Subject: A humanoid that shoots a bow

Hello,

Our university robotics institute needs a research humanoid for work on balance and whole-body aiming. Archery is the task: the robot steps into its stance, turns toward a target, raises a bow, draws and looses. We want five a year, for ourselves and partner laboratories. It is a premium instrument. Cost matters less than torque, clean data and easy repair.

It needs two legs, two arms with five-fingered hands, and a head that sees depth and can look around. The trunk must turn at least 50 degrees each way over still feet. Each hand carries 2 kg at full stretch, at least 600 mm from the shoulder. We supply the bow: 815 mm long, 30 mm grip, 30 N draw. The elbow must be able to move clear of string and chest without the hand losing its aim.

The robot works indoors on a level, dry floor. In its shooting stance it must pass under our net beam, so 1.7 m at most without the bow. It may weigh 70 kg at most, because students push it about on a hoist with a spreader. It should hang upright from that hoist whenever it isn't standing, and the slings must not foul the head.

Power comes by tether from our 48 V supply, which gives 100 A. After a stop, from a handset or on the robot itself, the drives must be dead within 1.5 seconds, and raised arms must not drop.

Students will repair it. They should reach every main fuse without taking limbs off, and change a joint's electronics without setting its zero again.

We assume a shop like others in this trade: machining, grinding, sheet work, welding, plastic and metal printing and electronics assembly, with moulders, foundries and composite suppliers outside.

Regards,
The motion laboratory

The designer's answer:

**What one leg has to carry**

The arms and the bow are light work. The hard case is a step, when one leg carries everything. My mass budget is 53 kg, but I don't trust a budget for strength. I size the drives for a 60 kg robot with 2 kg in each hand, which is 630 N, and take a footfall as 1.4 times that, 880 N.

The stance sets the height. With the hip pitch axis 850 mm above the floor in a working crouch, the shoulders come to 1,345 mm and the camera's top to about 1,540 mm.

**Keeping the weight out of the shin**

The plain leg has a motor at each joint. The knee drive's bearing, reducer and motor alone weigh 2.3 kg. At the visible knee, 0.52 m from the hip, they add 2.3 × 0.52² = 0.62 kg m² to every swing. On a short link 0.12 m from the hip they add 0.03. So the hip pitch and knee drives sit side by side on one milled link, and the visible knee is a passive pivot. A rod from the hip pitch axis to an extension of the shank beyond that knee guides it. The foot drive sits at the top of the shank and works the foot through a 350 mm parallelogram.

I also don't want each footfall to go rigidly into the reducers. The thigh tube pivots on the knee crank and is held by two shackles to a glass-epoxy leaf, 44 × 18 mm. A second leaf takes the guide rod. At the knee's peak I estimate 3.8 kN on the thigh leaf. That gives 3,800 × 120 / 2,376 = 192 MPa at the clamp's edge, where the laminate bears 250 without end. The tip moves 2.5 mm, about 1.2 degrees of thigh. This is stiff, so the knee's controller still has to yield at touch-down.

Thigh and shank are carbon tubes, bonded and cross-pinned to 7075 ends. The shank tube, 36 × 32 mm, sees 880 N × 0.2 m = 176 N m at its upper end, or about 100 MPa. Its upper spigot is 80 mm long to take that moment.

**Torque, axis by axis**

- Knee: with the hip link held, one radian at the drive lifts the ankle 0.315 m. About 600 N rests on it, so one leg needs 189 N m, and 265 in a footfall. The motor gives 4.2 N m, and 4.2 × 45 × 0.9 = 170 N m through a cycloidal reducer, with a 346 N m peak. A strain wave reducer passes about 75%, or 142 N m. That is too close to the 134 N m rms that I estimate for stepping.
- Hip pitch: the right sole, set a little further back, reaches 113 mm behind the hip axis, so 630 × 0.113 = 71 N m against 122 rated.
- Hip roll: 630 × 0.135 = 85 N m on one leg, up to 89 with a little sway, against 78 rated and 130 peak.
- Ankle: on the toe, 630 × 0.1 = 63 N m against 52 rated and 100 peak.
- Hip yaw and waist: their axes are vertical, so the weight asks no torque of them. They share the hip roll's motor, geared 20:1 for 32 N m rated and 102 peak.

Waist, hip roll, hip yaw and knee meet cushioned pins 2.5 degrees past their working ranges.

**An elbow that gets out of the string's way**

Six axes can place a hand, but then the elbow has nowhere else to go. The bow needs it to move while the hand stays still, so each arm has seven: roll and pitch in turn from shoulder to hand. Shoulder to grip is 256 + 210 + 120 + 20 + 110 = 716 mm.

At that stretch 2 kg asks 14 N m of the shoulder. I estimate 17 more for the arm itself, against 34 rated. The elbow sees 9 N m from the payload and has 24. The wrist pitch sees 4.9 and has 7.7. Those two sums leave out the arm's own weight, and the shoulder's margin is under a tenth. Strain wave reducers suit this: they are short and hollow, and no footfall reaches the arms. Every arm unit has a spring-applied brake, to keep a raised arm up without power.

The hands are bought. Each finger gives 0.7 N m at its root, and its end joint bends along with it, so a radian moves a straight tip 71 + 41 = 112 mm. That leaves about 6 N at the tip, or 25 N for four, against the 30 N string. The string must lie nearer the palm, in the crook of the fingers; how near has to be worked out.

**One joint pattern, six sizes**

All 25 main axes use the same stack: crossed-roller output bearing, reducer, frameless motor, encoder head and round driver board, in diameters from 52 to 116 mm. Bought complete actuators would save work, but I'd have to build the leg around their cases. A ground cable tube turns with the output and carries its angle back to the encoder. The head is dowelled to its seat and the board plugs onto it, so a board comes off without moving the zero.

**48 V in, and off again**

I allow 37 A running and 70 A in a step, behind an 80 A fuse. One power board splits this into branches for legs, arms and waist. Two contactors stand in series, so one welded contact can't keep the drives alive. A stop from the handset or the shoulder button gives the robot one second to settle, then both open. Computers and head stay on. A chopper burns what the motors feed back above 54 V.

Arm leads run inside the hollow joints. Leg leads hang outside in loops. They are easy to replace and easy to snag.

**Five a year**

No mould or casting pattern pays at this number. Loaded links are milled from 7075, and joint housings are turned from 6061. The torso is a box of milled plates and laser-cut panels. The white shells and arm covers are sintered nylon, painted.

The hoist lifts on a bar through both side plates. Its eyes stand 136 mm from the head's pan axis, and the camera's corners sweep to less than 115, even when it tilts. Each eye is rated for 140 kg. That load bends the bar with 1,373 N × 50 mm / 653 mm³ = 105 MPa.

**Building and opening it**

Joint units are built and run in first. Roll and waist drives go on the pelvis, then the yokes, the hip drive pairs, thighs and shanks, with the guide rods last. The torso frame follows with its shells, then the arms from the shoulder outward. For service the back shell comes off with six screws. Behind it, four more free a door that carries the power board and its fuses.

**Against the brief**

- Trunk turn of 50 degrees: met, 60 each way.
- Reach of 600 mm: met, 716.
- 2 kg a hand: not shown yet. The shoulder's 31 of 34 N m rests on an estimated arm, so the moments at shoulder, elbow and wrist have to be summed from the parts' real weights before release.
- 30 N draw: not shown. The fingertips alone fall short, so the string's place in the fingers has to be settled first; the whole draw is to be tested.
- Elbow free to move with the hand held: the seventh axis allows it; clearance to string and chest through the whole draw is to be tested.
- Head that sees depth and looks around: met, a stereo depth camera that pans 90 and tilts 30 degrees each way.
- 1.7 m in stance: met, about 1.54 for the robot itself; whether the hoist can follow it under the beam is open. On straight legs it would stand near 1.75.
- 70 kg: 53 budgeted, about 60 assumed for the drives; to be weighed.
- Hoist: met for strength in lifting and, on taut slings, for clearance to the head; whether slack ones clear it as the trunk turns is to be tested, and the pull of a caught fall has still to be worked out. How upright it hangs is to be tested. Missed for the lock against starting without slings: how a switch tells a nearly slack sling from an empty eye, and how it holds the safety relay open, has to be worked out.
- 48 V, 100 A: I allow 70 A in a step, behind the 80 A fuse; to be measured.
- Drives dead in 1.5 s: the relay cuts the supply after 1 s; how fast the drivers' capacitors then run down is to be tested.
- Arms hold: every arm axis has a brake. The shoulder's must hold 31 / 100 = 0.31 N m at the rotor; to be tested.
- Main fuses with all limbs on: met.
- Board change without a new zero: met wherever the board comes out alone. At the six units from forearm to hand the 40 mm board doesn't pass the 35 mm opening behind it, so the unit comes off its link. Its screws alone would let it return 0.4 / 23, or 1 degree, out. A 2 mm dowel, pressed into the case, brings it back to its old angle: its own play and the spigot's leave (0.01 + 0.04) / 23, or 0.12 degrees, which is 0.5 mm at the grip. So it is met there on calculation; that costs a reamed hole in case and link, and how closely the zero returns has to be tested.
- Cost: not costed.

The weak spots are mine. Standing on one leg exceeds the continuous rating of knee and hip roll, and standing on the toe exceeds the ankle's, so these are poses for seconds. How many the windings bear has to be worked out, and the drivers must enforce it. Fully folded on one leg, I estimate 336 of the knee's 346 N m. An estimate can't vouch for 3%, so the controller must bar that pose until the load is confirmed, and with it footfalls on a knee folded 20 degrees or more past the crouch, which ask at least as much. The legs have no brakes and rely on the hoist. A stop, a blown fuse or a torn lead could drop the robot on a student, so the slings must stay on, nearly slack, and a switch at each lifting eye must keep the drives from starting without them. How hard a fall pulls on eyes and bar has to be worked out, and whether arms and head clear the slings has to be tested; can your hoist follow under the net beam? There is no ankle roll, so sideways balance comes from the hips. No encoder sits on the passive pivots, so spring deflection is worked out from motor current.

Not yet drawn in the model below:

- Sling switches: the whole robot waits for them, and for the sum on a caught fall.

design.py (build123d, millimetres) builds the pieces and their assembly, and ends with product, the parts list, where each made piece names the folder of its shop programs. Its other words: bodies: what moves as one, the first standing still; joins: how the copies of a body hold; joints: a tree, each at 0 in the pose drawn; loops: pins that close a linkage; couples: gears, screws, belts and cables; springs: their two ends; cables: drawn only; order: each copy with the way it comes from, and how far; show: about six seconds of the product at work; yearly: how many are made in a year; spec: the ratings, loads, sizes and flows of such a product; drives: what moves each axis; tools: tool points with their payload; balances: it walks, flies, swims or balances. Part 1 of 5:

FILE: design.py
"""Archery humanoid: two five-motor spring legs, a waist, two seven-axis arms with five-finger hands, and a camera head."""

import math
from bisect import bisect
from functools import cache, partial
from itertools import accumulate
from typing import NamedTuple

from build123d import *


# ---------------------------------------------------------------- sizes


class Thread(NamedTuple):
    pitch: float
    clear: float  # clearance hole
    head: float  # ISO 4762 head
    sink: float  # its counterbore
    key: float  # its socket


M = {2: Thread(0.4, 2.4, 3.8, 4.4, 1.5), 2.5: Thread(0.45, 2.9, 4.5, 5, 2), 3: Thread(0.5, 3.4, 5.5, 6.2, 2.5), 4: Thread(0.7, 4.5, 7, 7.6, 3),
     5: Thread(0.8, 5.5, 8.5, 9.5, 4), 6: Thread(1, 6.6, 10, 11, 5), 8: Thread(1.25, 9, 13, 14, 6)}
BUTTON_HEAD = {2.5: (4.7, 1.4, 1.5), 3: (5.7, 1.65, 2), 4: (7.6, 2.2, 2.5), 5: (9.5, 2.75, 3), 6: (10.5, 3.3, 4)}  # ISO 7380: across, high, socket
BALL_BEARING = {"6800": (10, 19, 5), "6801": (12, 21, 5), "6802": (15, 24, 5), "6804": (20, 32, 7),
                "MR117": (7, 11, 3), "MR128": (8, 12, 3.5), "6700": (10, 15, 4)}  # bore, outside, width
LARGE_WASHER = {5: (15, 5.3, 1.2), 6: (18, 6.4, 1.6)}  # ISO 7093: outside, bore, thickness
STOCK_LENGTHS = (4, 5, 6, 8, 10, 12, 14, 16, 18, 20, 22, 25, 30, 35, 40, 45, 50, 55)
LEAD_IN = 0.4  # chamfer on bores, spigots and shaft ends
PILOT_PLAY = 0.04  # off the diameter of a locating spigot
GEAR_PLAY = 0.02  # off the two spigots that centre a reducer's ring
SLIP = 0.02  # off the diameter of a ground pin or stub that is pushed in by hand
END_ROOM, WAVE_FREE = 0.5, 1.2  # behind a rotor's rear bearing, and the free height of the wave spring there
BEARING_FIT = 0.01  # tight on a ring that is pressed (k5 shaft); as much play round a rotor bearing's outer ring (G6)
INPUT_FIT = 0.002  # share of its bore by which a reducer's input is tight on the rotor
PLAIN_FIT = 0.03  # tight round a spherical plain bearing in aluminium (P7)
GLUE = 0.06  # off the diameter of a bonded seat
BOARD_T = 1.6
PLUG_HOLE_D = 13  # passes a bus plug, 12 wide: the holes in deck and top plate, and the length of the slot in an arm's neck
BUSH_D, BUSH_L, BUSH_SLIT = 10, 9, 3.2  # slit nylon bushes go over the leads and line these holes once the plugs have passed


class Driver(NamedTuple):
    """A round servo board, and the ring encoder that it sits on."""
    name: str
    d: float
    hole: float
    pcd: float
    screw: float
    angles: tuple
    encoder_d: float
    encoder_w: float
    phase_r: float  # motor leads, about +x
    phases: tuple  # their angles
    plug_r: float  # supply plugs, on +y and -y
    plug_h: float
    lead_d: float
    core_hole: float  # for a lead's bared end
    socket_at: tuple  # the encoder's socket, on the underside
    ring_lift: float  # the rotor's encoder ring, above the head's seat


SMALL_DRIVER = Driver("Small", 40, 10, 28, 2, (45, 225), 38, 4, 16.8, (-15, 0, 15), 13.6, 3, 1.4, 1.15, (0, -15.8), 0)
LARGE_DRIVER = Driver("Large", 56, 12, 46, 2.5, (45, 135, 225, 315), 54, 11, 23, (-20, 0, 20), 19, 24, 2.5, 2.15, (-20, 9.5), 4.7)
BOARD_GAP = 3  # between an encoder head and the board, for the parts on its underside and the leads' ends; the mated height of their DF12 connector
HEADER, SENSOR = (4.7, 3.8, 0.7), (6, 2.5, 3.5)  # on an encoder head: what the socket leaves bare of its header, and the block that reads the rings
HEAD_PIN_D, HEAD_PIN_H = 2, 2.5  # two steel dowels under an encoder head keep the joint's zero while the board is off
ROTOR_RING_W, RING_GAP, OUTPUT_RING_W = 1.3, 0.6, 1.4  # the two encoder rings
BRAKE_PCD, BRAKE_GRIP, BRAKE_SEAT, BRAKE_THREAD = 33, 5.5, 2.5, 4  # a brake's own two M2 screws, its pilot bore's depth, the board's threads in it
DISC_D, DISC_T, DISC_Z, AIR_GAP, HUB_PLAY = 29, 1.6, 1.1, 0.1, 0.06  # the friction disc, its air each side, and its play on the square hub
BRAKE_LEADS, BRAKE_LEAD_D = [(-17, -1.3), (-17, 1.3)], 0.8
XT60_PITCH, XH_PITCH, XH_H = 7.2, 2.5, 10
CAN_PLUG_R, ANKLE_PLUG_AT, ANKLE_PLUG_H = 10.8, (-21, 0), 17  # on the large board


class Unit(NamedTuple):
    """A hollow joint unit. Its output face is z = 0; crossed-roller bearing, reducer, motor, brake, encoders and board follow along +z."""
    name: str
    d: float
    bearing_w: float
    hub_d: float  # the bearing's inner ring
    pilot_d: float
    out_pcd: float
    out_screw: float
    out_n: int
    case_pcd: float
    case_screw: float
    case_n: int
    gear: str
    gear_w: float
    ratio: int
    stator_d: float
    stator_bore: float
    stator_w: float
    race: str
    tube_d: float
    brake_d: float
    brake_w: float
    body_d: float
    chamber_d: float
    driver: Driver
    rated: float  # N m at the output
    peak: float
    grams: tuple  # output bearing, reducer, motor, brake
    duty: str = ""  # names a reducer of another ratio in the same unit
    nut_room: float = 0  # more wall, where neither a brake nor a tall encoder head takes the rotor's nut

    @property
    def gear_end(self): return self.bearing_w + self.gear_w

    @property
    def housing_z(self): return self.gear_end + PLATE_T

    @property
    def flange_end(self): return self.housing_z + FLANGE_W[self.case_screw]

    @property
    def race_w(self): return BALL_BEARING[self.race][2]

    @property
    def stator_z(self): return self.gear_end + self.race_w + 0.5

    @property
    def wall_z(self): return self.stator_z + self.stator_w + 1

    @property
    def rear_race_z(self): return self.wall_z - 0.3

    @property
    def brake_z(self): return self.wall_z + self.race_w + 1 + self.nut_room

    @property
    def encoder_z(self): return self.brake_z + self.brake_w

    @property
    def ring_z(self): return self.encoder_z + self.driver.ring_lift

    @property
    def nut_z(self): return self.ring_z + ROTOR_RING_W - BALL_BEARING[STEADY[self.tube_d]][2] - NUT_NECK

    @property
    def output_ring_z(self): return self.ring_z + ROTOR_RING_W + RING_GAP

    @property
    def board_z(self): return self.encoder_z + self.driver.encoder_w

    @property
    def length(self): return self.board_z + RIM_H if self.chamber_d else self.brake_z

    @property
    def lead_r(self): return max(self.driver.phase_r, (self.stator_bore + self.driver.lead_d) / 2)


PLATE_T, SPIGOT_H, RIM_H = 2.5, 1.5, 6.5  # front plate's flange, locating spigots, rim above the board
NOSE_H, NOSE_W = 2.5, 4  # the bearing's mounting face lies behind the output face, round a pilot nose
PILOT_H, DOWEL_D, DOWEL_H = 2, 3, 3  # a link's spigot in the inner ring, and the ring's clocking pin
TUBE_WALL, TUBE_GAP = 0.8, 0.3  # the cable tube, and its room in the rotor
TUBE_PLAY, TUBE_COLLAR = 0.01, (0.5, 0.7)  # off its ground diameter (g5); height and length of the collar behind its encoder ring
TUBE_BOSS_H, TUBE_STOP, SET_SCREW, SET_SCREW_Z = 5.5, 0.7, (3, 3), 2.3  # it stops on a lip in the reducer's boss, and a set screw holds it there
STEADY = {7: "MR117", 8: "MR128", 10: "6700"}  # by the tube: the ball bearing in the rotor's nut that steadies it at the encoder
NUT_THREAD, NUT_PITCH = {7: 9, 8: 11, 10: 13}, 0.5  # by the tube: the thread on the rotor's tail
NUT_NECK, NUT_RELIEF, NUT_SHORT = 3, (1, 0.33), 0.2  # the nut ahead of its bearing; the groove behind the thread; the shaft's ends stay short
NUT_THREAD_L = NUT_NECK - NUT_SHORT - NUT_RELIEF[0]
NUT_WALL, NUT_KEY_HOLE = 2, (1, 1.5)  # between its bearing and its encoder ring, with two holes for a pin key
V_RING = {7: (11, 3), 8: (13, 3), 10: (16, 4.5)}  # form A, by the tube it sits on: outside, fitted width
V_STRETCH, V_LIP = 0.05, 0.5  # its bore is this share under the tube, and its lip this much longer than its room
FLANGE_W = {3: 13, 4: 14.5}  # by its screws: the tapped front of a leg unit's housing, with a floor behind the tap drill's point
CLIP_ANGLE, CLIP_BORE, CLIP_RISE, CLIP_FOOT_T = 60, 11.4, 31, 4  # the cable clamp on an open unit's rim
FIN_PITCH, FIN_GAP, FIN_DEPTH, FIN_LAND = 4, 2, 3, 0.5
CAP_D, CAP_H, CAP_WALL, CAP_PCD, CAP_FLANGE_T, CAP_MOUTH = 62, 31, 1.5, 71, 3, 52

WRIST = Unit("Wrist", 52, 8, 34, 15, 24, 3, 4, 46, 2.5, 4, "strain wave reducer size 14", 13, 100, 38, 22, 12, "6800", 7, 38, 8, 52, 41, SMALL_DRIVER,
             7.7, 19, (105, 85, 60, 45))
ELBOW = Unit("Elbow", 62, 9, 42, 20, 31, 4, 4, 55, 3, 6, "strain wave reducer size 17", 15, 100, 48, 26, 15, "6801", 8, 44, 9, 62, 48, SMALL_DRIVER,
             24, 37, (165, 130, 115, 65))
SHOULDER = Unit("Shoulder", 70, 11, 50, 24, 37, 5, 4, 63, 3, 6, "strain wave reducer size 20", 17, 100, 56, 30, 18, "6801", 8, 50, 10, 70, 56,
                SMALL_DRIVER, 34, 57, (255, 190, 190, 90))
ANKLE = Unit("Ankle", 70, 11, 50, 24, 37, 5, 6, 63, 3, 8, "long-cup high-torque strain wave reducer size 20", 28, 100, 56, 30, 28, "6801", 8, 0, 0, 64,
             56, SMALL_DRIVER, 52, 100, (255, 300, 295, 0), nut_room=4.5)
HIP = Unit("Hip", 95, 13, 66, 30, 42, 6, 4, 86, 4, 6, "cycloidal reducer 95 x 17", 17, 20, 72, 42, 27, "6802", 10, 0, 0, 82, 0, LARGE_DRIVER, 32, 102,
           (520, 430, 410, 0))
ROLL = HIP._replace(duty=" roll", ratio=49, rated=78, peak=130)
LEG = Unit("Leg", 116, 14, 84, 40, 64, 6, 6, 106, 4, 8, "cycloidal reducer 116 x 24", 24, 33, 96, 58, 29, "6804", 10, 0, 0, 104, 96, LARGE_DRIVER, 122,
           244, (760, 830, 720, 0))
KNEE = LEG._replace(duty=" knee", ratio=45, rated=170, peak=346)
# The motors give 0.7 and 1.35 N m (ankle), 1.8 and 5.7 (hip), 4.2 and 10 (leg), rated and peak; strain wave gears pass 75% of it, cycloidal ones 90%,
# and the drivers hold each peak to its reducer's limit. With both payloads the robot weighs 630 N, and a footfall 1.4 times that.
#   Knee: 189 N m on one leg, 134 rms in stepping, 265 in a footfall (336 if folded 20 degrees more); fully folded, 168 on two legs and 336 on one.
#   Ankle: 63 N m on the toe, 88 in a footfall. Hip roll: 89 on one leg, 63 rms, 125 in a footfall.

# Legs and pelvis. Angles in the leg's plane run from straight down, forward positive; v is sideways from that plane, outward positive.
HIP_Y, ROLL_Z, ROLL_X, YAW_Z, PITCH_Z = 135, 960, -120, 932, 850
RING_T, BOSS_H, YOKE_T = 8, 7, 12  # a unit's mounting ring, the driven link's boss through it, the driven link
PELVIS_T = 13  # between the roll units, where the hips twist it
HIP_RING_D, LEG_RING_D = 100, 118
PITCH_V = -23  # output faces of the hip pitch and knee units
HIP_LINK, HIP_LINK_ANGLE = 120, -38
LEG_SWING = {"right": -1.2, "left": 0}  # of the whole leg about the hip; the soles stay level
KNEE_RANGE, HOCK_RANGE, ANKLE_RANGE = (-72, 48), (-58, 72), (-83.5, 16.5)  # from the crouch; the ankle's is -42 to +58 from square
WAIST_RANGE, ROLL_RANGE, YAW_RANGE = (-60, 60), (-10, 30), (-35, 35)
OVERRUN, STOP_D, STOP_H, STOP_STUD = 2.5, 20, 12, 7.5  # end stops lie this far past a range; their cushioned M8 pins
WAIST_STOP_R, ROLL_STOP_R, ROLL_TAB = 78, 59, (64, 14)  # the pins from their axes; reach and height of the roll yoke's tabs
HIP_PITCH_PEAK = 150  # N m, the current limit set in its driver
CRANK_TO_PIVOT = (57, -61)  # knee axis to the thigh's pivot: along and across the thigh
THIGH, THIGH_ANGLE = 415, 46
SHANK_ANGLE = -41.5
ANKLE_UNIT_AT = (57, 37)  # from the hock: along and across the shank
LUG_HOLE_AT, LIGHTENING_D = (-59, -7), 8.5  # from the ankle unit
SHANK = 350  # ankle unit to ankle
ANKLE_V, ANKLE_ROD_V = -30.5, -31
ANKLE_CRANK, ANKLE_CRANK_ANGLE = 55, 62
KNEE_ROD_V = (-64, -28)  # at the hip, at the heel spring
KNEE_ROD_D, ANKLE_ROD_D = 14, 12  # the ankle rod buckles at 16 kN; the peak torque gives it 1.9 in the crouch, and 5.3 with the toes fully pointed
SPRING_W, SPRING_T = 44, 18
THIGH_SPRING = (-40, 140, -58)  # from, to, and its upper face across the thigh
SHACKLE_X, SHACKLE_L, SHACKLE_T, COLLAR_W, COLLAR_HALF = 124, 48, 5, 14, 31
SHACKLE_EYES, SHACKLE_WAIST, SHACKLE_BUSH_D, SHACKLE_PLAY = (10, 8), 11, 10, 0.1
JOURNAL_D, JOURNAL_L, JOURNAL_THREAD_L, JOURNAL_HEAD = 8, 8, 11, (13, 5.5)  # the shackles' shoulder screws, ISO 7379 with an M6 thread
JOURNAL_SINK = JOURNAL_L - SHACKLE_T - 2 * SHACKLE_PLAY
HEEL_ANGLE, HEEL_SEAT, HEEL_SPRING, HEEL_PIN = 155, 40, (12, 182), (168, 18)  # the heel spring's way, its seat and span from the ankle unit, the rod's pin
HEEL_DOWELS, HEEL_DOWEL_D, HEEL_DOWEL_L = [(-9, -16), (-9, 16)], 5, 16  # from the rod's pin; they take its pull along the spring
PAD_L, PAD_T = 44, 5
SOLE_T, FOOT_T, FOOT_W, FOOT_SPAN = 5, 6, 50, (-78, 100)  # heel and toe from the ankle


class Bone(NamedTuple):
    """A carbon tube, its fork, and the fork's pivot."""
    name: str
    d: float
    bore: float
    eye_r: float
    half_w: float
    lug_w: float
    shoulder: float  # pivot to the tube's end
    spigot: float
    clamp_l: float
    bearing: tuple  # spherical plain, ISO 12240-1 series E: bore, outside, the inner and the outer ring's width, the ball
    screw: int  # in the pin's end


THIGH_BONE = Bone("Thigh", 44, 40, 22, 22, 24, 54, 45, 54, (15, 26, 12, 9, 22), 6)  # 45 kN static against 7 at the knee's peak
SHANK_BONE = Bone("Shank", 36, 32, 17, 18, 18, 52, 35, 28, (12, 22, 10, 7, 18), 5)  # 28 kN static against 7.7 at the ankle's peak
SHANK_TUBE_X = 50  # ankle unit to the shank tube's upper end
# A footfall bends that end with 176 N m: 2.7 MPa of shear in the bond, or 5 of pressure on the spigot, which the clamp takes from the tube's mouth on.
SHANK_TOP = SHANK_BONE._replace(name="Upper shank", spigot=80, clamp_l=50)
FORK_GAP, FORK_ROOM, PIN_SHORT = 0.5, 6, 0.5  # beside the lug, and beyond the eye; a pin ends inside its bearing, so that its screw clamps
FORK_RIM, FORK_RECESS = 4, 2
CROSS_PIN_D = 4.5  # spring pins clock each tube on its spigots while the glue sets, and back the glue up
CLAMP_WALL, CLAMP_EAR, CLAMP_EAR_T, CLAMP_GAP = 4, 15, 8, 1
EAR_R = 9  # the corners of a thigh clamp's ears; one passes the shank head in the full fold
EAR_SINK = 3.5  # that clamp's screws are sunk, and the heel bracket passes over them at the straight knee


class RodEnd(NamedTuple):
    bore: float
    eye_d: float
    eye_w: float
    ball_w: float
    ball_d: float
    neck: float  # centre to the rod's end
    stud: float  # centre to the stud's tip


KNEE_END, ANKLE_END = RodEnd(8, 24, 9, 12, 16, 26, 42), RodEnd(6, 20, 6.8, 9, 12.7, 22, 36)  # ISO 12240-4, series K

# Torso, about the waist axis.
WAIST_X, WAIST_Z = -63, 1039
SADDLE_H, SADDLE_HALF = 62, 58
FRAME_X, FRAME_Y, SIDE_T, PANEL_T = 65, 84, 6, 2
DECK_Z, DECK_T, TOP_Z, TOP_T, TOP_X = WAIST_Z + BOSS_H, 10, 1424, 12, 48
PANEL_TOP, DOOR_TOP = 1405, 1192
EYE_Y, EYE_Z = 136, 1402  # the lifting eyes stand in the arm openings, so that their slings rise clear of the shell and of the head's sweep
BAR_W, BAR_H, BAR_LUG, BAR_PLAY = 20, 14, (18, 14), 0.1  # the bar that carries them through both side plates, and its lugs between these
SHOULDER_Z = 1345
SHELL_T, SEAM, HEM_Z = 3, 0.4, 1155
# height, half width, back, front
TORSO = [(1040, 84, 100, 120), (1100, 104, 114, 128), (1160, 126, 128, 136), (1220, 150, 141, 146), (1280, 170, 152, 151), (1335, 176, 156, 149),
         (1385, 166, 143, 136), (1474, 140, 116, 113)]
TORSO_DOME, TORSO_FULL = 50, (2.15, 2.4)
ARM_HOLE = (-6, 1338, 78, 108)  # centre and half axes
NECK_HOLE_D = 92
BELLY = [(0, 1048), (15, 1050), (20, 1075), (30, 1104), (50, 1131), (78, 1150), (108, 1161)]  # its lower edge, y and z
BELLY_TOP, NOTCH = (20, 1208), (36, 1256)  # the seam's upper end; half width and apex of the gap above the window
WINDOW_Z, WINDOW_D, WINDOW_RIM, WINDOW_X = 1175, 68, 6, 141
WINDOW_TILT = 9
COLLAR_V = (62, 1408)  # half width and point of the neckline
BACK_BOSSES, BACK_GRIP = [(y, z) for y in (-70, 70) for z in (1285, 1385)], 6
CHEST_BOSSES = [(y, z) for y in (-74, 74) for z in (1255, 1367)]
BELLY_BOSSES = [(-54, 1170), (54, 1170)]
FLANK_SCREW, FLANK_TILT = (-12, 134.2, 1182), 22  # under each arm it closes the seam
FLANK_TAB, FLANK_GRIP = (27, 12, 7), 3.5  # the chest's tab behind it

# Head.
PAN_Z, TILT_AT, CAMERA_AT = 1488, (14, 1511), (84, 1527)
SERVO, SERVO_AXIS, HORN_D, HORN_T, HORN_PCD = (46.5, 28.5, 34), 11.3, 20.5, 2, 16  # X-series bus servo
CAMERA, CAMERA_HOLES = (26, 100, 25), [(-10, 0), (10, 0)]


class Barrel(NamedTuple):
    """A pitch joint of the arm with the links on both sides of it. x runs along the arm, z along the joint."""
    name: str
    unit: Unit
    before: Unit  # the roll unit that carries it
    after: Unit  # the roll unit that it carries
    neck_l: float  # from the roll unit before
    link_l: float  # to the output of the roll unit after
    r: float
    top: float
    split: float
    bottom: float
    face: float  # the unit's output face
    beam_w: float
    plate_w: float
    rib_w: float
    upright_t: float
    neck: list  # x, half width, bottom, top, fullness
    link: list


SLEEVE_R = {"Shoulder": 40, "Elbow": 35.5, "Wrist": 30}  # covers round the roll units
BAND_STRETCH = 0.022  # a rubber band is made this much under its seat, and so draws two half covers together
COVER_T, BAND_W, BAND_T, BAND_LIP, COVER_GAP, CAP_INSET = 2.2, 3.5, 1, 1.2, 0.5, 9
COVER_SEAM, COVER_LAP, COVER_SEAT_PLAY = 0.2, 2, 0.1  # between two half covers; their lap round the barrel; on the web that seats their sleeve
FOOT_DISC_T, ARM_RING_T, ARM_PLATE_T, CABLE_SLOT = 7, 5, 9, 7
CASE_DOWEL_D, CASE_DOWEL_L, CASE_DOWEL_AT = 2, 8, (WRIST.case_pcd / 2, 0)  # brings a wrist unit back to its angle; it comes off its link for a new board
RELIEF_W, RELIEF_DEPTH, RELIEF_R = 9, 1.5, 2.5  # for the cutter, where a link's ribs meet its ring
SKIRT_H, SKIRT_T, SKIRT_GAP = 26, 2.2, 0.2  # round a pitch unit's rim, it leads the moment into the beam
UPPER_ARM, FOREARM = 256, 210
SHOULDER_BARREL = Barrel("Shoulder", SHOULDER, SHOULDER, ELBOW, 93, 138, 40, 68, -14, -42, -28, 17, 38, 20, 9,
                         [(-80, 36.5, -36, 42, 2), (-62, 26, -20, 54, 2), (-44, 23, -7, 63, (2.6, 2.3)), (-24, 24, -3, 65, 2.6), (-8, 24, -3, 65, 2.6)],
                         [(6, 33, -41.5, -10, (2.2, 5)), (24, 32, -41.5, -2, (2.2, 5)), (42, 31, -41.5, 22, (2, 4.6)), (58, 34.5, -41.5, 34.5, (2, 4)),
                          (72, 35.5, -41, 36, (2, 3.4)), (104, 35.5, -37.5, 35.6, (2, 2.3))])
ELBOW_BARREL = Barrel("Elbow", ELBOW, ELBOW, WRIST, UPPER_ARM - 138, 140, 36.5, 62, -10, -38, -25, 14, 30, 26, 8,
                      [(-102, 34.5, -34, 37, 2), (-82, 29, -24, 44, 2), (-62, 21, -8, 52, 2.1), (-42, 19, 0, 58, 2.5), (-24, 20, 1, 59.5, 2.6),
                       (-8, 20, 1, 59.5, 2.6)],
                      [(6, 28, -37.5, -12, (2.2, 5)), (30, 26, -37.5, -8, (2.2, 5)), (50, 26, -37.5, 8, (2, 4.6)), (68, 30, -37.5, 29.5, (2, 4)),
                       (82, 30, -37, 30.5, (2, 3.4)), (110, 30, -32.5, 30.2, (2, 2.3))])
WRIST_BARREL = Barrel("Wrist", WRIST, WRIST, WRIST, FOREARM - 140, 120, 31, 58.5, -8, -33, -20, 11, 30, 26, 6.5,
                      [(-56, 27.5, -27, 34, 2), (-45, 23, -15, 45, 2), (-33, 20, -2, 54.5, (3, 2.4)), (-20, 19, 1, 56.5, 3), (-6, 19, 1, 56.5, 3)],
                      [(5, 26, -32.5, -5, (2.2, 5)), (20, 26, -32.5, 2, (2.2, 5)), (34, 26.5, -32.5, 20, (2, 4.6)), (48, 30, -32.5, 30, (2, 4)),
                       (62, 30.5, -32.5, 30.5, (2, 3.4)), (92, 30, -31, 30.2, (2, 2.2))])
BARRELS = (SHOULDER_BARREL, ELBOW_BARREL, WRIST_BARREL)
WRIST_VENTS, VENT_D, VENT_ANGLE = (78, 87), 6, 25  # along the last link, and from its top
ADAPTER_L, ADAPTER_R, HAND_SOCKET = 20, 26, (36, 10)
TOOL_SOCKET_AT, TOOL_PLUG = 13.5, (11, 16)  # from the wrist's output; across and high
TOOL_FLAT, TOOL_BODY, TOOL_FLANGE_T, TOOL_SCREWS = 23.5, (8, 7), 2, [(0, -8), (0, 8)]  # the socket's seat from the axis, its body and its flange
ADAPTER_BORE, ADAPTER_GROOVE = 12, 1.5  # the lead's way, and the depth of the band's seat

# Hand: x along the fingers, z toward the thumb, y out of the right palm.
PALM = [(0, -24, 24, -24, 24, 2), (30, -23, 23, -24, 24, 2), (48, -19, 19, -29, 30, 2.4), (70, -16, 16, -36, 38, 3.2), (100, -14, 14, -38, 39, 4),
        (132, -11, 12, -38, 38, 4.5)]
KNUCKLES = {"index": (142, 28.5), "middle": (145, 9.5), "ring": (142, -9.5), "little": (140, -28.5)}
FINGER_W, FINGER_T, PHALANX, FINGERTIP = 16, 14, 30, (28, 41)
THUMB_ROOT, THUMB_REACH, THUMB_ANGLE, THUMB = (68, 8, 27), 20, 40, (48, 36)
GRIP_AT, GRIP_D = (110, 28), 30
BOW_TURN = 20  # about its grip: the string clears the left wrist, and its plane runs through the right hand's hooked fingers

ARM_POSE = {"right": (-12, 75, -2, 114, 167, 83, -180), "left": (189, 108, 192, -3, 14, 32, -24)}
HAND_POSE = {"right": (0, 0, 0, 0, 0, 0), "left": (88, 3.5, 76, 77, 76, 74.5)}


# ---------------------------------------------------------------- sketches, holes and lofts

LOW = (Align.CENTER, Align.CENTER, Align.MIN)
HIGH = (Align.CENTER, Align.CENTER, Align.MAX)


def polar(r, angle):
    return r * math.cos(math.radians(angle)), r * math.sin(math.radians(angle))


def circle_of(pcd, n, first=None):
    """n places on a bolt circle; the first lies half a step from x."""
    return [polar(pcd / 2, (180 / n if first is None else first) + 360 * k / n) for k in range(n)]


def facing(origin, z_dir, x_dir):
    return Plane(origin, x_dir=x_dir, z_dir=z_dir)


def top(z):
    return Plane.XY.offset(z)


def under(z):
    """A face that looks down; its x is the piece's x."""
    return facing((0, 0, z), (0, 0, -1), (1, 0, 0))


def outline(corners, plane=Plane.XY):
    """A polygon; a third number rounds that corner."""
    with BuildSketch(plane) as sketch:
        with BuildLine():
            Polyline(*[c[:2] for c in corners], close=True)
        make_face()
        for c in corners:
            if len(c) > 2:
                fillet(sketch.vertices().sort_by_distance((*c[:2], 0))[0], c[2])
    return sketch.sketch


def both_ways(points):
    return points + [(-p[0], *p[1:]) for p in points[::-1] if p[0]]


def turned(points, angle, about=(0, 0)):
    """Corners given along and across a line that leaves a place at that angle."""
    return [(*tuple(Vector(about) + Vector(p[:2]).rotate(Axis.Z, angle))[:2], *p[2:]) for p in points]


def half_section(corners):
    """The (r, z) outline of a round piece; a third number chamfers that corner."""
    points = []
    for before, corner, after in zip(corners[-1:] + corners[:-1], corners, corners[1:] + corners[:1]):
        here = Vector(corner[:2])
        points += [here + (Vector(other[:2]) - here).normalized() * corner[2] for other in (before, after)] if len(corner) > 2 else [here]
    return outline([(p.X, p.Y) for p in points], Plane.XZ)


def lobes(circles, plane=Plane.XY):
    """Circles (x, y, r), in anticlockwise order, joined by their outer tangents."""
    ways = [math.degrees(math.atan2(b[1] - a[1], b[0] - a[0]) - math.acos((a[2] - b[2]) / math.dist(a[:2], b[:2])))
            for a, b in zip(circles, circles[1:] + circles[:1])]
    on = lambda c, angle: Vector(c[:2]) + Vector(polar(c[2], angle))
    with BuildSketch(plane) as sketch:
        with BuildLine():
            for k, (a, b) in enumerate(zip(circles, circles[1:] + circles[:1])):
                ThreePointArc(on(a, ways[k - 1]), on(a, ways[k - 1] + (ways[k] - ways[k - 1]) % 360 / 2), on(a, ways[k]))
                Line(on(a, ways[k]), on(b, ways[k]))
        make_face()
    return sketch.sketch


def pegs(face, spots, d, height, mode=Mode.ADD):
    """Round bosses that stand on a face."""
    with Locations(*[face.location * Pos(*spot) for spot in spots]):
        Cylinder(d / 2, height, align=LOW, mode=mode)


def holes(face, spots, d, depth):
    """Holes that go into a face."""
    with Locations(*[face.location * Pos(*spot) for spot in spots]):
        Cylinder(d / 2, depth, align=HIGH, mode=Mode.SUBTRACT)


def tapped(face, spots, m, depth):
    """Blind threads, with the tap drill running on for three pitches."""
    holes(face, spots, m, depth)
    holes(face, spots, m - M[m].pitch, depth + 3 * M[m].pitch)


def spigot(face, d, height, at=(0, 0)):
    """A locating spigot with its lead-in."""
    pegs(face, [at], d, height - LEAD_IN)
    with Locations(face.location * Pos(*at, height - LEAD_IN)):
        Cone(d / 2, d / 2 - LEAD_IN, LEAD_IN, align=LOW)


def seat(face, d, depth, at=(0, 0)):
    """A fitting bore with its lead-in."""
    holes(face, [at], d, depth)
    with Locations(face.location * Pos(*at)):
        Cone(d / 2, d / 2 + LEAD_IN, LEAD_IN, align=HIGH, mode=Mode.SUBTRACT)


def threads_in(face, spots, m, depth):
    """The tapped holes of a bought unit, for the parts list."""
    return [{"male": False, "d": m, "pitch": M[m].pitch, "from": list(face.from_local_coords((*s, 0))), "to": list(face.from_local_coords((*s, -depth)))}
            for s in spots]


def section(x, y0, y1, z0, z1, n, mid):
    """The outline across x: y0 to y1 wide at height mid, z0 to z1 high. n: 2 an ellipse, 6 nearly square; (above, below)."""
    y, half, edges = (y0 + y1) / 2, (y1 - y0) / 2, []
    for high, power in zip((z1 - mid, z0 - mid), n):
        turns = [k * math.pi / 200 for k in range(201)]
        fine = [Vector(x, y + half * math.copysign(abs(math.cos(t)) ** (2 / power), math.cos(t)),
                       mid + high * (math.sin(t) ** (2 / power) if 0 < k < 200 else 0)) for k, t in enumerate(turns)]
        run = [0, *accumulate((b - a).length for a, b in zip(fine, fine[1:]))]
        spots = [(bisect(run, s := run[-1] * k / 12) - 1, s) for k in range(1, 12)]
        points = [fine[0], *(fine[i] + (fine[i + 1] - fine[i]) * ((s - run[i]) / (run[i + 1] - run[i])) for i, s in spots), fine[-1]]
        ways = [Vector(0, 0, way * high).normalized() * (run[-1] / 12) for way in (1, -1)]
        edges.append(Edge.make_spline(points, ways, parameters=list(range(13)), scale=False))
    return Wire(edges)


def domed(row, depth):
    """Rows that close an end in a dome, from its tip back."""
    x, y0, y1, z0, z1, n, mid = row
    y = (y0 + y1) / 2
    return [(x - depth * (1 - math.sqrt(1 - f * f)), y + (y0 - y) * f, y + (y1 - y) * f, mid + (z0 - mid) * f, mid + (z1 - mid) * f, n, mid)
            for f in (0.12, 0.2, 0.3, 0.4, 0.5, 0.6, 0.7, 0.8, 0.87, 0.93)]


def even(rows, count):
    """Rows at even steps, on curves that pass through the given ones and never overshoot them."""
    flat = [(*r[:5], *(r[5] if isinstance(r[5], tuple) else (r[5], r[5])), r[6]) for r in rows]
    steps = [math.hypot(b[0] - a[0], max(abs(v - u) for u, v in zip(a[1:5], b[1:5]))) for a, b in zip(flat, flat[1:])]
    rates = [[(v - u) / h for u, v in zip(a, b)] for a, b, h in zip(flat, flat[1:], steps)]
    slopes = [rates[0], *([2 * p * q / (p + q) if p * q > 0 else 0 for p, q in zip(a, b)] for a, b in zip(rates, rates[1:])), rates[-1]]
    out = []
    for i in range(count):
        s, k = i * sum(steps) / (count - 1), 0
        while k < len(steps) - 1 and s > steps[k]:
            s, k = s - steps[k], k + 1
        t, h = s / steps[k], steps[k]
        r = [(1 + 2 * t) * (1 - t) ** 2 * a + t * (1 - t) ** 2 * h * p + t * t * (3 - 2 * t) * b + t * t * (t - 1) * h * q
             for a, b, p, q in zip(flat[k], flat[k + 1], slopes[k], slopes[k + 1])]
        out.append((*r[:5], (r[5], r[6]), r[7]))
    return out


def skin(rows, wall=0, dome=0, count=12, at=Plane.XY):
    """A smooth solid along x through rows (x, y0, y1, z0, z1, n, mid). With wall: the room inside it. dome closes the last end."""
    rows = [(*r[:6], r[6] if len(r) > 6 else (r[3] + r[4]) / 2) for r in rows]
    slope = lambda k, i: (rows[min(k + 1, len(rows) - 1)][i] - rows[max(k - 1, 0)][i]) / (rows[min(k + 1, len(rows) - 1)][0] - rows[max(k - 1, 0)][0])
    rows = [(r[0], *(r[i] + wall * math.hypot(1, slope(k, i)) * (1 if i % 2 else -1) for i in range(1, 5)), *r[5:]) for k, r in enumerate(rows)]
    if dome:
        rows = rows[:-1] + domed((rows[-1][0] - wall, *rows[-1][1:]), dome - wall)[::-1]
    return Solid.make_loft([at * section(*r) for r in even(rows, count)])


# ---------------------------------------------------------------- standard parts


def stock_length(most):
    return max(n for n in STOCK_LENGTHS if n <= most)


def make_screw(m, length):
    """ISO 4762."""
    with BuildPart() as screw:
        revolve(half_section([(0, -length), (m / 2, -length, 0.12 * m), (m / 2, 0), (M[m].head / 2, 0), (M[m].head / 2, m, 0.08 * m), (0, m)]), Axis.Z)
        with BuildSketch(top(m)):
            RegularPolygon(M[m].key / 2, 6, major_radius=False)
        extrude(amount=-0.55 * m, mode=Mode.SUBTRACT)
    return screw.part


def make_button_screw(m, length):
    """ISO 7380."""
    d, high, key = BUTTON_HEAD[m]
    with BuildPart() as screw:
        revolve(half_section([(0, -length), (m / 2, -length, 0.12 * m), (m / 2, 0), (d / 2, 0), (d / 2, 0.2 * high), (0.4 * d, 0.62 * high), (0.24 * d, high),
                              (0, high)]), Axis.Z)
        with BuildSketch(top(high)):
            RegularPolygon(key / 2, 6, major_radius=False)
        extrude(amount=-0.6 * high, mode=Mode.SUBTRACT)
    return screw.part


def make_ring(d, bore, width, z=0):
    """A plain ring: washers, inserts, rubber bands, bearing rings."""
    with BuildPart() as ring:
        pegs(top(z), [(0, 0)], d, width)
        holes(top(z + width), [(0, 0)], bore, width)
    return ring.part


def race_split(bore, outside):
    return bore + 0.32 * (outside - bore)


def make_inner_race(bore, outside, width):
    return make_ring(race_split(bore, outside), bore, width)


def make_outer_race(bore, outside, width):
    with BuildPart() as ring:
        pegs(top(0), [(0, 0)], outside, width)
        holes(top(width), [(0, 0)], race_split(bore, outside) + 0.1, width)
        for face in (top(width), under(0)):  # the seals lie below the faces
            holes(face, [(0, 0)], outside - 0.3 * (outside - bore), 0.3)
    return ring.part


def make_plain_inner(bore, outside, width, outer_w, ball):
    """A spherical plain bearing's inner ring, about its centre."""
    with BuildPart() as ring:
        Sphere(ball / 2)
        Box(outside, outside, width, mode=Mode.INTERSECT)
        Cylinder(bore / 2, width, mode=Mode.SUBTRACT)
    return ring.part


def make_plain_outer(bore, outside, width, outer_w, ball):
    with BuildPart() as ring:
        Cylinder(outside / 2, outer_w)
        Sphere(ball / 2 + 0.03, mode=Mode.SUBTRACT)
    return ring.part


def hex_socket(face, key, depth):
    with BuildSketch(face) as socket:
        RegularPolygon(key / 2, 6, major_radius=False)
    extrude(socket.sketch, -depth, mode=Mode.SUBTRACT)


def make_shoulder_screw():
    (d, high), r, tip = JOURNAL_HEAD, (JOURNAL_D - PILOT_PLAY) / 2, -JOURNAL_L - JOURNAL_THREAD_L
    with BuildPart() as screw:
        revolve(half_section([(0, tip), (3, tip, 0.7), (3, -JOURNAL_L), (r, -JOURNAL_L), (r, 0), (d / 2, 0), (d / 2, high, 0.5), (0, high)]), Axis.Z)
        hex_socket(top(high), 4, 3.3)
    return screw.part


def make_lock_nut():
    """ISO 7040, M6."""
    with BuildPart() as nut:
        with BuildSketch():
            RegularPolygon(5, 6, major_radius=False)
        extrude(amount=5.2)
        spigot(top(5.2), 9, 1.8)
        holes(top(7), [(0, 0)], 6, 7)
    return nut.part


def make_set_screw(m, length):
    """ISO 4026."""
    with BuildPart() as screw:
        revolve(half_section([(0, -length), (m / 2, -length, m / 6), (m / 2, 0, m / 12), (0, 0)]), Axis.Z)
        hex_socket(top(0), m / 2, 0.4 * m)
    return screw.part


def make_dowel(d, length):
    with BuildPart() as dowel:
        revolve(half_section([(0, 0), (d / 2, 0, LEAD_IN), (d / 2, length, LEAD_IN), (0, length)]), Axis.Z)
    return dowel.part


def make_stop_pin():
    with BuildPart() as pin:
        revolve(half_section([(0, -STOP_STUD), (4, -STOP_STUD, 0.8), (4, 0), (STOP_D / 2, 0), (STOP_D / 2, STOP_H, 1), (0, STOP_H)]), Axis.Z)
        hex_socket(top(STOP_H), M[8].key, 5)
    return pin.part


def make_eye_bolt():
    """DIN 580, M8."""
    with BuildPart() as bolt:
        revolve(half_section([(0, -13), (4, -13, 0.8), (4, 0), (10, 0), (10, 3), (7, 6), (0, 6)]), Axis.Z)
        with Locations(Plane.YZ * Pos(0, 18.2)):
            Torus(14, 4)
    return bolt.part


def make_cable_bush(d):
    """Lines a hole that is d wide along x and as long as a plug needs."""
    with BuildPart() as bush:
        with BuildSketch():
            SlotOverall(PLUG_HOLE_D - GLUE, d - GLUE, rotation=90) if d < PLUG_HOLE_D else Circle((d - GLUE) / 2)
            offset(amount=-0.7, mode=Mode.SUBTRACT)
            Rectangle(d, BUSH_SLIT, align=(Align.MIN, Align.CENTER), mode=Mode.SUBTRACT)
        extrude(amount=-BUSH_L)
    return bush.part


# ---------------------------------------------------------------- joint units


def out_holes(u):
    return circle_of(u.out_pcd, u.out_n)


def dowel_at(u):
    return -u.out_pcd / 2, 0


def case_holes(u):
    """The screws that hold a unit together. On a leg unit two do, and the mounting screws go through as well."""
    return circle_of(u.case_pcd, u.case_n) if u.brake_w else circle_of(u.case_pcd, 2, 0)


def mount_holes(u):
    return circle_of(u.case_pcd, u.case_n)


def stack_holes(u):
    return mount_holes(u) if u.brake_w else mount_holes(u) + case_holes(u)


def board_holes(driver):
    return [polar(driver.pcd / 2, angle) for angle in driver.angles]


def head_pins(driver):
    return circle_of(driver.pcd, 2)


def brake_holes():
    return circle_of(BRAKE_PCD, 2, 135)


def lead_holes(u):
    """Where the motor's leads come through the wall: under their pads, or, outside the board, opposite them."""
    return [polar(u.lead_r, angle + 180 * (u.lead_r > u.driver.phase_r)) for angle in u.driver.phases]


def gear_bore(u):
    return u.case_pcd - M[u.case_screw].clear - 4


def gear_flange_t(u):
    return u.out_screw + 2.5


def input_z(u):
    return u.bearing_w + gear_flange_t(u) + 1


def cup_d(u):
    return gear_bore(u) - 4


def rotor_seat_d(u):
    return BALL_BEARING[u.race][0] + 4


def make_output_outer(u):
    """Sealed crossed-roller bearing, outer ring; its rear spigot centres it in the reducer's ring."""
    with BuildPart() as ring:
        nose, pilot, inside, z = (nose_d(u) - PILOT_PLAY) / 2, (gear_bore(u) - GEAR_PLAY) / 2, cup_d(u) / 2 + 0.5, u.bearing_w
        revolve(half_section([(u.hub_d / 2 + 0.05, 0.5), (nose, 0.5, LEAD_IN), (nose, NOSE_H), (u.d / 2, NOSE_H, LEAD_IN), (u.d / 2, z), (pilot, z),
                              (pilot, z + PILOT_H, LEAD_IN), (inside, z + PILOT_H), (inside, z), (u.hub_d / 2 + 0.05, z)]), Axis.Z)
        holes(top(u.bearing_w), stack_holes(u), M[u.case_screw].clear, u.bearing_w)
        holes(under(NOSE_H), stack_holes(u), M[u.case_screw].head + 0.3, u.case_screw + 0.2)
    return ring.part


def nose_d(u):
    return u.hub_d + 2 * (NOSE_W if u.name in ("Hip", "Leg") else 2)


def make_output_inner(u):
    """Its inner ring, with the pin that clocks the link."""
    with BuildPart() as ring:
        revolve(half_section([(u.pilot_d / 2, 0, LEAD_IN), (u.hub_d / 2, 0), (u.hub_d / 2, u.bearing_w), (u.pilot_d / 2, u.bearing_w)]), Axis.Z)
        holes(top(u.bearing_w), out_holes(u), M[u.out_screw].clear, u.bearing_w)
        spigot(under(0), DOWEL_D - SLIP, DOWEL_H, dowel_at(u))
    return ring.part


def make_gear_ring(u):
    """The reducer's circular spline or pin ring."""
    with BuildPart() as ring:
        r, teeth = gear_bore(u) / 2, cup_d(u) / 2 + 0.1
        revolve(half_section([(r, u.bearing_w, LEAD_IN), (u.d / 2, u.bearing_w), (u.d / 2, u.gear_end), (r, u.gear_end), (r, u.gear_end - 2),
                              (teeth, u.gear_end - 2), (teeth, input_z(u)), (r, input_z(u))]), Axis.Z)
        holes(top(u.gear_end), stack_holes(u), M[u.case_screw].clear, u.gear_w)
    return ring.part


def set_screw_face(u, r):
    return Plane.YZ.offset(r).shift_origin((r, 0, u.bearing_w - SET_SCREW_Z))


def make_gear_output(u):
    """Its flexspline cup, or its carrier with the cycloid discs."""
    with BuildPart() as cup:
        z, wall, boss = u.bearing_w + gear_flange_t(u), 1 if "strain" in u.gear else cup_d(u) / 4, u.bearing_w - TUBE_BOSS_H
        bore, lip = u.tube_d / 2, u.tube_d / 2 - TUBE_WALL
        revolve(half_section([(lip, boss, LEAD_IN), ((u.pilot_d - SLIP) / 2, boss, LEAD_IN),
                              ((u.pilot_d - SLIP) / 2, u.bearing_w), (u.hub_d / 2 - 1, u.bearing_w), (u.hub_d / 2 - 1, u.bearing_w + 1),
                              (cup_d(u) / 2, u.bearing_w + 1), (cup_d(u) / 2, u.gear_end - 2), (cup_d(u) / 2 - wall, u.gear_end - 2), (cup_d(u) / 2 - wall, z),
                              (bore, z), (bore, boss + TUBE_STOP), (lip, boss + TUBE_STOP)]), Axis.Z)
        holes(under(u.bearing_w), out_holes(u), u.out_screw, gear_flange_t(u))
        holes(top(input_z(u)), [(0, 0)], V_RING[u.tube_d][0] + 1, V_RING[u.tube_d][1])
        holes(set_screw_face(u, u.pilot_d / 2), [(0, 0)], SET_SCREW[0], u.pilot_d / 2)
    return cup.part


def make_gear_seal(u):
    """Its V-ring grips the cable tube and runs on the input's face, so that no grease gets into the rotor's bore."""
    (d, width), bore, z = V_RING[u.tube_d], (1 - V_STRETCH) * u.tube_d / 2, input_z(u)
    with BuildPart() as seal:
        revolve(half_section([(bore, z - width, LEAD_IN), (d / 2 - 0.6, z - width), (d / 2, z - width / 2), (bore + 0.8, z - width / 2), (d / 2, z + V_LIP),
                              (d / 2 - 0.6, z + V_LIP), (bore, z - width / 2.5)]), Axis.Z)
    return seal.part


def make_gear_input(u):
    """Its wave generator or eccentric, with two M3 holes for the puller."""
    wall = 1 if "strain" in u.gear else cup_d(u) / 4
    z0, z1 = flat_spans(u)[0]
    with BuildPart() as hub:
        pegs(top(z0), [(0, 0)], cup_d(u) - 2 * wall - 0.2, z1 - z0)
        flatted_bore(u, z0, z1)
        holes(under(z0), circle_of(hub_bore(u) + 9, 2), 3, 4)
    return hub.part


def make_front_plate(u):
    """Centres the reducer on the housing, and carries the rotor's front bearing."""
    outside, width = BALL_BEARING[u.race][1] + BEARING_FIT, u.race_w
    z, rear, hub = u.gear_end, u.stator_d / 2 - PILOT_PLAY / 2, outside / 2 + 2.5
    with BuildPart() as plate:
        front = (gear_bore(u) - GEAR_PLAY) / 2
        revolve(half_section([(outside / 2 - 1.2, z - SPIGOT_H), (front, z - SPIGOT_H, LEAD_IN), (front, z), (u.d / 2, z), (u.d / 2, u.housing_z),
                              (rear, u.housing_z), (rear, u.housing_z + SPIGOT_H, LEAD_IN),
                              (hub, u.housing_z + SPIGOT_H), (hub, z - 0.5 + width), (outside / 2, z - 0.5 + width, LEAD_IN), (outside / 2, z - 0.5),
                              (outside / 2 - 1.2, z - 0.5)]), Axis.Z)
        holes(top(u.housing_z), stack_holes(u), M[u.case_screw].clear, PLATE_T)
    return plate.part


def cap_holes():
    return circle_of(CAP_PCD, 3, 60)


def fin_starts(u):
    return [u.flange_end + FIN_LAND + FIN_PITCH * k for k in range(int((u.length - u.flange_end) / FIN_PITCH))] if u.name == HIP.name else []


def clip_face(u, way):
    """Where a cable clamp is screwed to the rim; its x points out of the unit's back."""
    return facing((*polar(u.body_d / 2, way * CLIP_ANGLE), u.length - 4), (*polar(1, way * CLIP_ANGLE), 0), (0, 0, 1))


def make_cable_clamp():
    with BuildPart() as clamp:
        extrude(lobes([(-6, 0, 5), (CLIP_RISE, 0, CLIP_BORE / 2 + 2)]), CLIP_FOOT_T)
        pegs(top(0), [(CLIP_RISE, 0)], CLIP_BORE + 4, 8)
        holes(top(8), [(CLIP_RISE, 0)], CLIP_BORE, 8)
        holes(top(CLIP_FOOT_T), [(0, 0)], M[3].clear, CLIP_FOOT_T)
    return clamp.part


def make_housing(u):
    """Stator bore at the front, rear bearing in the wall, brake and board behind it."""
    outside, floor = BALL_BEARING[u.race][1] + BEARING_FIT, u.rear_race_z + u.race_w + END_ROOM
    r, seat_end, deep = u.stator_d / 2, u.stator_z + u.stator_w, 2.5 * u.case_screw + 0.5
    flange = [(u.d / 2, u.flange_end, 1), (u.body_d / 2, u.flange_end)] if u.body_d < u.d else []
    pilot, ledge = (u.brake_d + PILOT_PLAY) / 2, u.brake_z + BRAKE_SEAT
    bottom = [(u.chamber_d / 2, ledge), (pilot, ledge, LEAD_IN), (pilot, u.brake_z)] if u.brake_w else [(u.chamber_d / 2, u.brake_z)]
    chamber = [(u.chamber_d / 2, u.length, LEAD_IN), *bottom] if u.chamber_d else []
    with BuildPart() as housing:
        revolve(half_section([(r, u.housing_z, LEAD_IN), (u.d / 2, u.housing_z, LEAD_IN), *flange, (u.body_d / 2, u.length, LEAD_IN), *chamber,
                              (outside / 2 - 1.2, u.brake_z), (outside / 2 - 1.2, floor),
                              (outside / 2, floor), (outside / 2, u.wall_z, LEAD_IN), (r - 1, u.wall_z), (r - 1, seat_end), (r, seat_end)]), Axis.Z)
        for z in fin_starts(u):
            revolve(outline([(u.body_d / 2 - FIN_DEPTH, z), (u.d / 2, z), (u.d / 2, z + FIN_GAP), (u.body_d / 2 - FIN_DEPTH, z + FIN_GAP)], Plane.XZ), Axis.Z,
                    mode=Mode.SUBTRACT)
        tapped(under(u.housing_z), mount_holes(u) + ([] if u.brake_w else case_holes(u)), u.case_screw, deep)
        tapped(top(u.brake_z), brake_holes() if u.brake_w else board_holes(u.driver), u.driver.screw, u.race_w + 1)
        holes(top(u.brake_z), lead_holes(u), u.driver.lead_d + 0.8, u.brake_z - u.wall_z)  # motor leads
        if u.brake_w:
            tapped(top(u.length), mount_holes(u), u.case_screw, deep)
            if u is WRIST:
                holes(top(u.length), [CASE_DOWEL_AT], CASE_DOWEL_D, CASE_DOWEL_L / 2 + 1)
        else:
            holes(top(u.brake_z), head_pins(u.driver), HEAD_PIN_D, HEAD_PIN_H + 1.5)
        if not u.chamber_d:
            tapped(top(u.length), cap_holes(), 3, 4)
        elif not u.brake_w:
            for way in (1, -1):
                holes(clip_face(u, way), [(0, 0)], 3, (u.body_d - u.chamber_d) / 2 + 1)
    return housing.part


def journal_d(u):
    return BALL_BEARING[u.race][0] + BEARING_FIT


def hub_bore(u):
    """Of the reducer's input and the brake's hub."""
    return BALL_BEARING[u.race][0] - 0.5


def input_seat_d(u):
    """Tight in the input's H6 bore: at the least it holds ten times the wave generator's thrust."""
    return round(hub_bore(u) * (1 + INPUT_FIT), 2)


def stub_d(u):
    return hub_bore(u) - SLIP


def flat_x(u):
    """The flat that drives a hub takes a third of the stub's wall."""
    return round(hub_bore(u) / 2 - (hub_bore(u) - u.tube_d - 2 * TUBE_GAP) / 6, 1)


def rotor_end(u):
    return u.nut_z + NUT_NECK - NUT_SHORT


def flat_spans(u):
    return [(input_z(u), u.gear_end - 2)] + [(u.brake_z, rotor_end(u))] * bool(u.brake_w)


def flatted_bore(u, z0, z1):
    with BuildSketch(top(z0)) as bore:
        Circle(hub_bore(u) / 2)
        with Locations((flat_x(u) + SLIP, 0)):
            Rectangle(u.d, u.d, align=(Align.MIN, Align.CENTER), mode=Mode.SUBTRACT)
    extrude(bore.sketch, z1 - z0, mode=Mode.SUBTRACT)


def make_rotor_shaft(u):
    """Hollow; from the front: reducer input, bearing, magnet ring, bearing, brake hub, the thread for the nut."""
    bore, _, width = BALL_BEARING[u.race]
    front, hub, journal, end = u.gear_end - 0.5 + width, (rotor_seat_d(u) - GLUE) / 2, journal_d(u) / 2, rotor_end(u)
    nose, collar, way, rear = input_seat_d(u) / 2, bore / 2 + 1.2, u.tube_d / 2 + TUBE_GAP, u.rear_race_z
    stub, thread, shoulder = stub_d(u) / 2, NUT_THREAD[u.tube_d] / 2, u.nut_z - NUT_SHORT * bool(u.brake_w)
    tail = [(journal, u.brake_z), (stub, u.brake_z), (stub, shoulder)] if u.brake_w else [(journal, shoulder, 0.2)]
    tail += [(thread - NUT_RELIEF[1], shoulder), (thread - NUT_RELIEF[1], end - NUT_THREAD_L), (thread, end - NUT_THREAD_L)]
    with BuildPart() as shaft:
        revolve(half_section([(way, input_z(u)), (nose, input_z(u), 0.3), (nose, u.gear_end - 2), (journal, u.gear_end - 2), (journal, front), (collar, front),
                              (collar, front + 0.6), (hub, front + 0.6, 0.3),
                              (hub, rear - 0.6, 0.3), (collar, rear - 0.6), (collar, rear), (journal, rear), *tail, (thread, end, 0.3), (way, end)]), Axis.Z)
        for z0, z1 in flat_spans(u):
            with Locations((flat_x(u), 0, z0)):
                Box(bore, bore, z1 - z0, align=(Align.MIN, Align.CENTER, Align.MIN), mode=Mode.SUBTRACT)
    return shaft.part


def make_wave_spring(outside):
    """Preloads a rotor's bearings."""
    return make_ring(outside - 0.2, outside - 2.4, END_ROOM)


def ring_seat_d(tube_d):
    return BALL_BEARING[STEADY[tube_d]][1] + 2 * NUT_WALL

def make_rotor_nut(tube_d):
    """On the rotor's tail, with threadlocker: clamps the brake's hub, and carries the encoder ring against a shoulder and the cable tube's bearing."""
    _, outside, width = BALL_BEARING[STEADY[tube_d]]
    thread, race, ring, end = NUT_THREAD[tube_d] / 2, (outside - BEARING_FIT) / 2, (ring_seat_d(tube_d) - GLUE) / 2, NUT_NECK + width
    rim = ring_seat_d(tube_d) / 2 + 0.5
    with BuildPart() as nut:
        revolve(half_section([(thread, 0), (rim, 0, 0.3), (rim, end - ROTOR_RING_W), (ring, end - ROTOR_RING_W), (ring, end, 0.2), (race, end, 0.2),
                              (race, NUT_NECK), (thread, NUT_NECK)]), Axis.Z)
        holes(top(end), circle_of(outside + NUT_WALL, 2), *NUT_KEY_HOLE)
    return nut.part


def make_cable_tube(u):
    """Turns with the output, shields the cable from the rotor, and brings the output's angle back to the encoder. It draws out backward with its ring."""
    r, bore, collar = (u.tube_d - TUBE_PLAY) / 2, u.tube_d / 2 - TUBE_WALL, u.tube_d / 2 + TUBE_COLLAR[0]
    z0, z1 = u.bearing_w - TUBE_BOSS_H + TUBE_STOP, u.output_ring_z + OUTPUT_RING_W
    with BuildPart() as tube:
        revolve(half_section([(bore, z0), (r, z0, 0.3), (r, z1), (collar, z1), (collar, z1 + TUBE_COLLAR[1]), (bore, z1 + TUBE_COLLAR[1])]), Axis.Z)
    return tube.part


def make_stator(u):
    with BuildPart() as stator:
        z0, z1, r, bore = u.stator_z, u.stator_z + u.stator_w, u.stator_d / 2 - GLUE / 2, u.stator_bore / 2
        revolve(half_section([(bore, z0), (r - 1.5, z0, 1), (r - 1.5, z0 + 2.5), (r, z0 + 2.5), (r, z1), (bore, z1)]), Axis.Z)
    return stator.part


def make_magnet_ring(u):
    return make_ring(u.stator_bore - 1, rotor_seat_d(u), u.stator_w - 1, u.stator_z + 0.5)


def make_brake(u):
    """Spring-applied: coil body and pressure plate, with a slot for the friction disc. Its bore clears the encoder ring, and its back carries the head."""
    with BuildPart() as brake:
        z, bore, slot = u.brake_z, encoder_ring_d(u) / 2 + 0.5, DISC_D / 2 + 0.3
        z0, z1 = z + DISC_Z - AIR_GAP, z + DISC_Z + DISC_T + AIR_GAP
        revolve(half_section([(bore, z), (u.brake_d / 2, z, LEAD_IN), (u.brake_d / 2, u.encoder_z), (bore, u.encoder_z), (bore, z1), (slot, z1), (slot, z0),
                              (bore, z0)]), Axis.Z)
        holes(top(u.encoder_z), brake_holes(), M[2].clear, u.brake_w)
        holes(top(u.encoder_z), brake_holes(), M[2].sink, u.brake_w - BRAKE_GRIP)
        holes(top(u.encoder_z), board_holes(u.driver), u.driver.screw, BRAKE_THREAD)
        holes(top(u.encoder_z), head_pins(u.driver), HEAD_PIN_D, HEAD_PIN_H + 0.5)
        holes(top(u.encoder_z), lead_holes(u), u.driver.lead_d + 0.8, u.brake_w)
    return brake.part


def hub_square(u, z, play=0):
    side = hub_bore(u) + 3.5 + play
    with BuildSketch(top(z)) as square:
        RectangleRounded(side, side, 2.5)
    return square.sketch


def make_brake_hub(u):
    """Square, on the rotor's flat, between a shoulder and the nut."""
    with BuildPart() as hub:
        extrude(hub_square(u, u.brake_z), u.nut_z - u.brake_z)
        flatted_bore(u, u.brake_z, u.nut_z)
    return hub.part


def make_brake_disc(u):
    """Slides on the hub, 0.6 or more each way against a stack of 0.3, so that it finds its own place between the brake's plates."""
    z = u.brake_z + DISC_Z
    with BuildPart() as disc:
        pegs(top(z), [(0, 0)], DISC_D, DISC_T)
        extrude(hub_square(u, z, HUB_PLAY), DISC_T, mode=Mode.SUBTRACT)
    return disc.part


def encoder_ring_d(u):
    return BALL_BEARING[u.race][0] + 7


def make_encoder_head(u):
    """Reads both rings, and is dowelled to its seat. The board stands on its bosses, and takes its header in a socket on the underside."""
    driver = u.driver
    base, bore = driver.encoder_w - BOARD_GAP, encoder_ring_d(u) + 0.8
    with BuildPart() as head:
        pegs(top(0), [(0, 0)], driver.encoder_d, base)
        pegs(top(0), board_holes(driver), driver.screw + 3, driver.encoder_w)
        for spot in head_pins(driver):
            spigot(under(0), HEAD_PIN_D - BEARING_FIT, HEAD_PIN_H, spot)
        with Locations((0, -(bore + SENSOR[1]) / 2)):
            Box(*SENSOR, align=LOW)
        with Locations((*driver.socket_at, base)):
            Box(*HEADER, align=LOW)
        holes(top(driver.encoder_w), [(0, 0)], bore + 0.1, driver.encoder_w)
        holes(top(driver.encoder_w), board_holes(driver), M[driver.screw].clear, driver.encoder_w)
        if u.lead_r < driver.encoder_d / 2:
            holes(top(base), lead_holes(u), driver.lead_d + 0.8, base)
        if u.brake_w:
            holes(top(base), BRAKE_LEADS, BRAKE_LEAD_D + 0.8, base)
    return head.part


def make_driver_board(driver):
    with BuildPart() as board:
        pegs(top(0), [(0, 0)], driver.d, BOARD_T)
        holes(top(BOARD_T), [(0, 0)], driver.hole, BOARD_T)
        holes(top(BOARD_T), board_holes(driver), driver.screw + 0.2, BOARD_T)
        holes(top(BOARD_T), [polar(driver.phase_r, angle) for angle in driver.phases], driver.core_hole, BOARD_T)
    return board.part


def make_hip_cap():
    r = CAP_D / 2
    with BuildPart() as cap:
        revolve(half_section([(r - CAP_WALL, 0, LEAD_IN), (HIP.body_d / 2 - 1, 0), (HIP.body_d / 2 - 1, CAP_FLANGE_T, LEAD_IN), (r, CAP_FLANGE_T),
                              (r, CAP_H, 3), (CAP_MOUTH / 2, CAP_H, LEAD_IN), (CAP_MOUTH / 2, CAP_H - 3), (r - CAP_WALL, CAP_H - 3)]), Axis.Z)
        holes(top(CAP_FLANGE_T), cap_holes(), M[3].clear, CAP_FLANGE_T)
    return cap.part


def output_seat(face, u, thickness, boss=0, bore=0, sunk=True):
    """What a driven link has where it meets a unit's output: boss, pilot, clocking hole and screw holes. face: the output face, looking at the unit."""
    if boss:
        pegs(face.offset(-boss), [(0, 0)], u.hub_d, boss)
    spigot(face, u.pilot_d - PILOT_PLAY, PILOT_H)
    holes(face, [dowel_at(u)], DOWEL_D, DOWEL_H + 1.5)
    holes(face, out_holes(u), M[u.out_screw].clear, boss + thickness)
    if sunk:
        pegs(face.offset(-boss - thickness), out_holes(u), M[u.out_screw].sink, output_sink(u, boss + thickness), Mode.SUBTRACT)
    if bore:
        holes(face.offset(PILOT_H), [(0, 0)], bore, PILOT_H + boss + thickness)


def output_sink(u, thickness):
    """Depth of the counterbores: the heads lie below the face, and stock screws end inside the reducer's thread."""
    grip = thickness - u.out_screw + u.bearing_w
    length = stock_length(grip + gear_flange_t(u) - 0.5)
    return u.out_screw + max(0, grip + gear_flange_t(u) - 1 - length) if length < grip + u.out_screw else u.out_screw


def mounting_ring(face, u, at=(0, 0)):
    """What carries a leg unit: the bore for the bearing's nose, and counterbored screws. face: the ring's face that the unit lies on."""
    face = Plane(face.location * Pos(*at))
    seat(face, nose_d(u), RING_T)
    holes(face, mount_holes(u), M[u.case_screw].clear, RING_T)
    pegs(face.offset(-RING_T), mount_holes(u), M[u.case_screw].sink, u.case_screw, Mode.SUBTRACT)


# ---------------------------------------------------------------- pelvis and hips

SADDLE_BACK = ROLL_X - NOSE_H + RING_T - WAIST_X  # the pelvis plate's front face, from the waist axis
SADDLE_TOP = RING_T - NOSE_H
SADDLE_SCREWS = [(y, z) for y in (-47, 47) for z in (-16, -44)]  # below the waist's output face
YAW_HALF = LEG.hub_d / 2 + 1  # the yaw yoke's half width


def stop_pin_at(r, angle, way, face=0):
    """A pin at radius r that touches a face; the face lies that far to one side of a line from the axis at that angle."""
    return polar(r, angle + way * math.degrees(math.asin((face + STOP_D / 2) / r)))


WAIST_STOPS = [stop_pin_at(WAIST_STOP_R, way * (180 - WAIST_RANGE[1] - OVERRUN), -way, SADDLE_HALF) for way in (1, -1)]  # they meet the saddle's sides
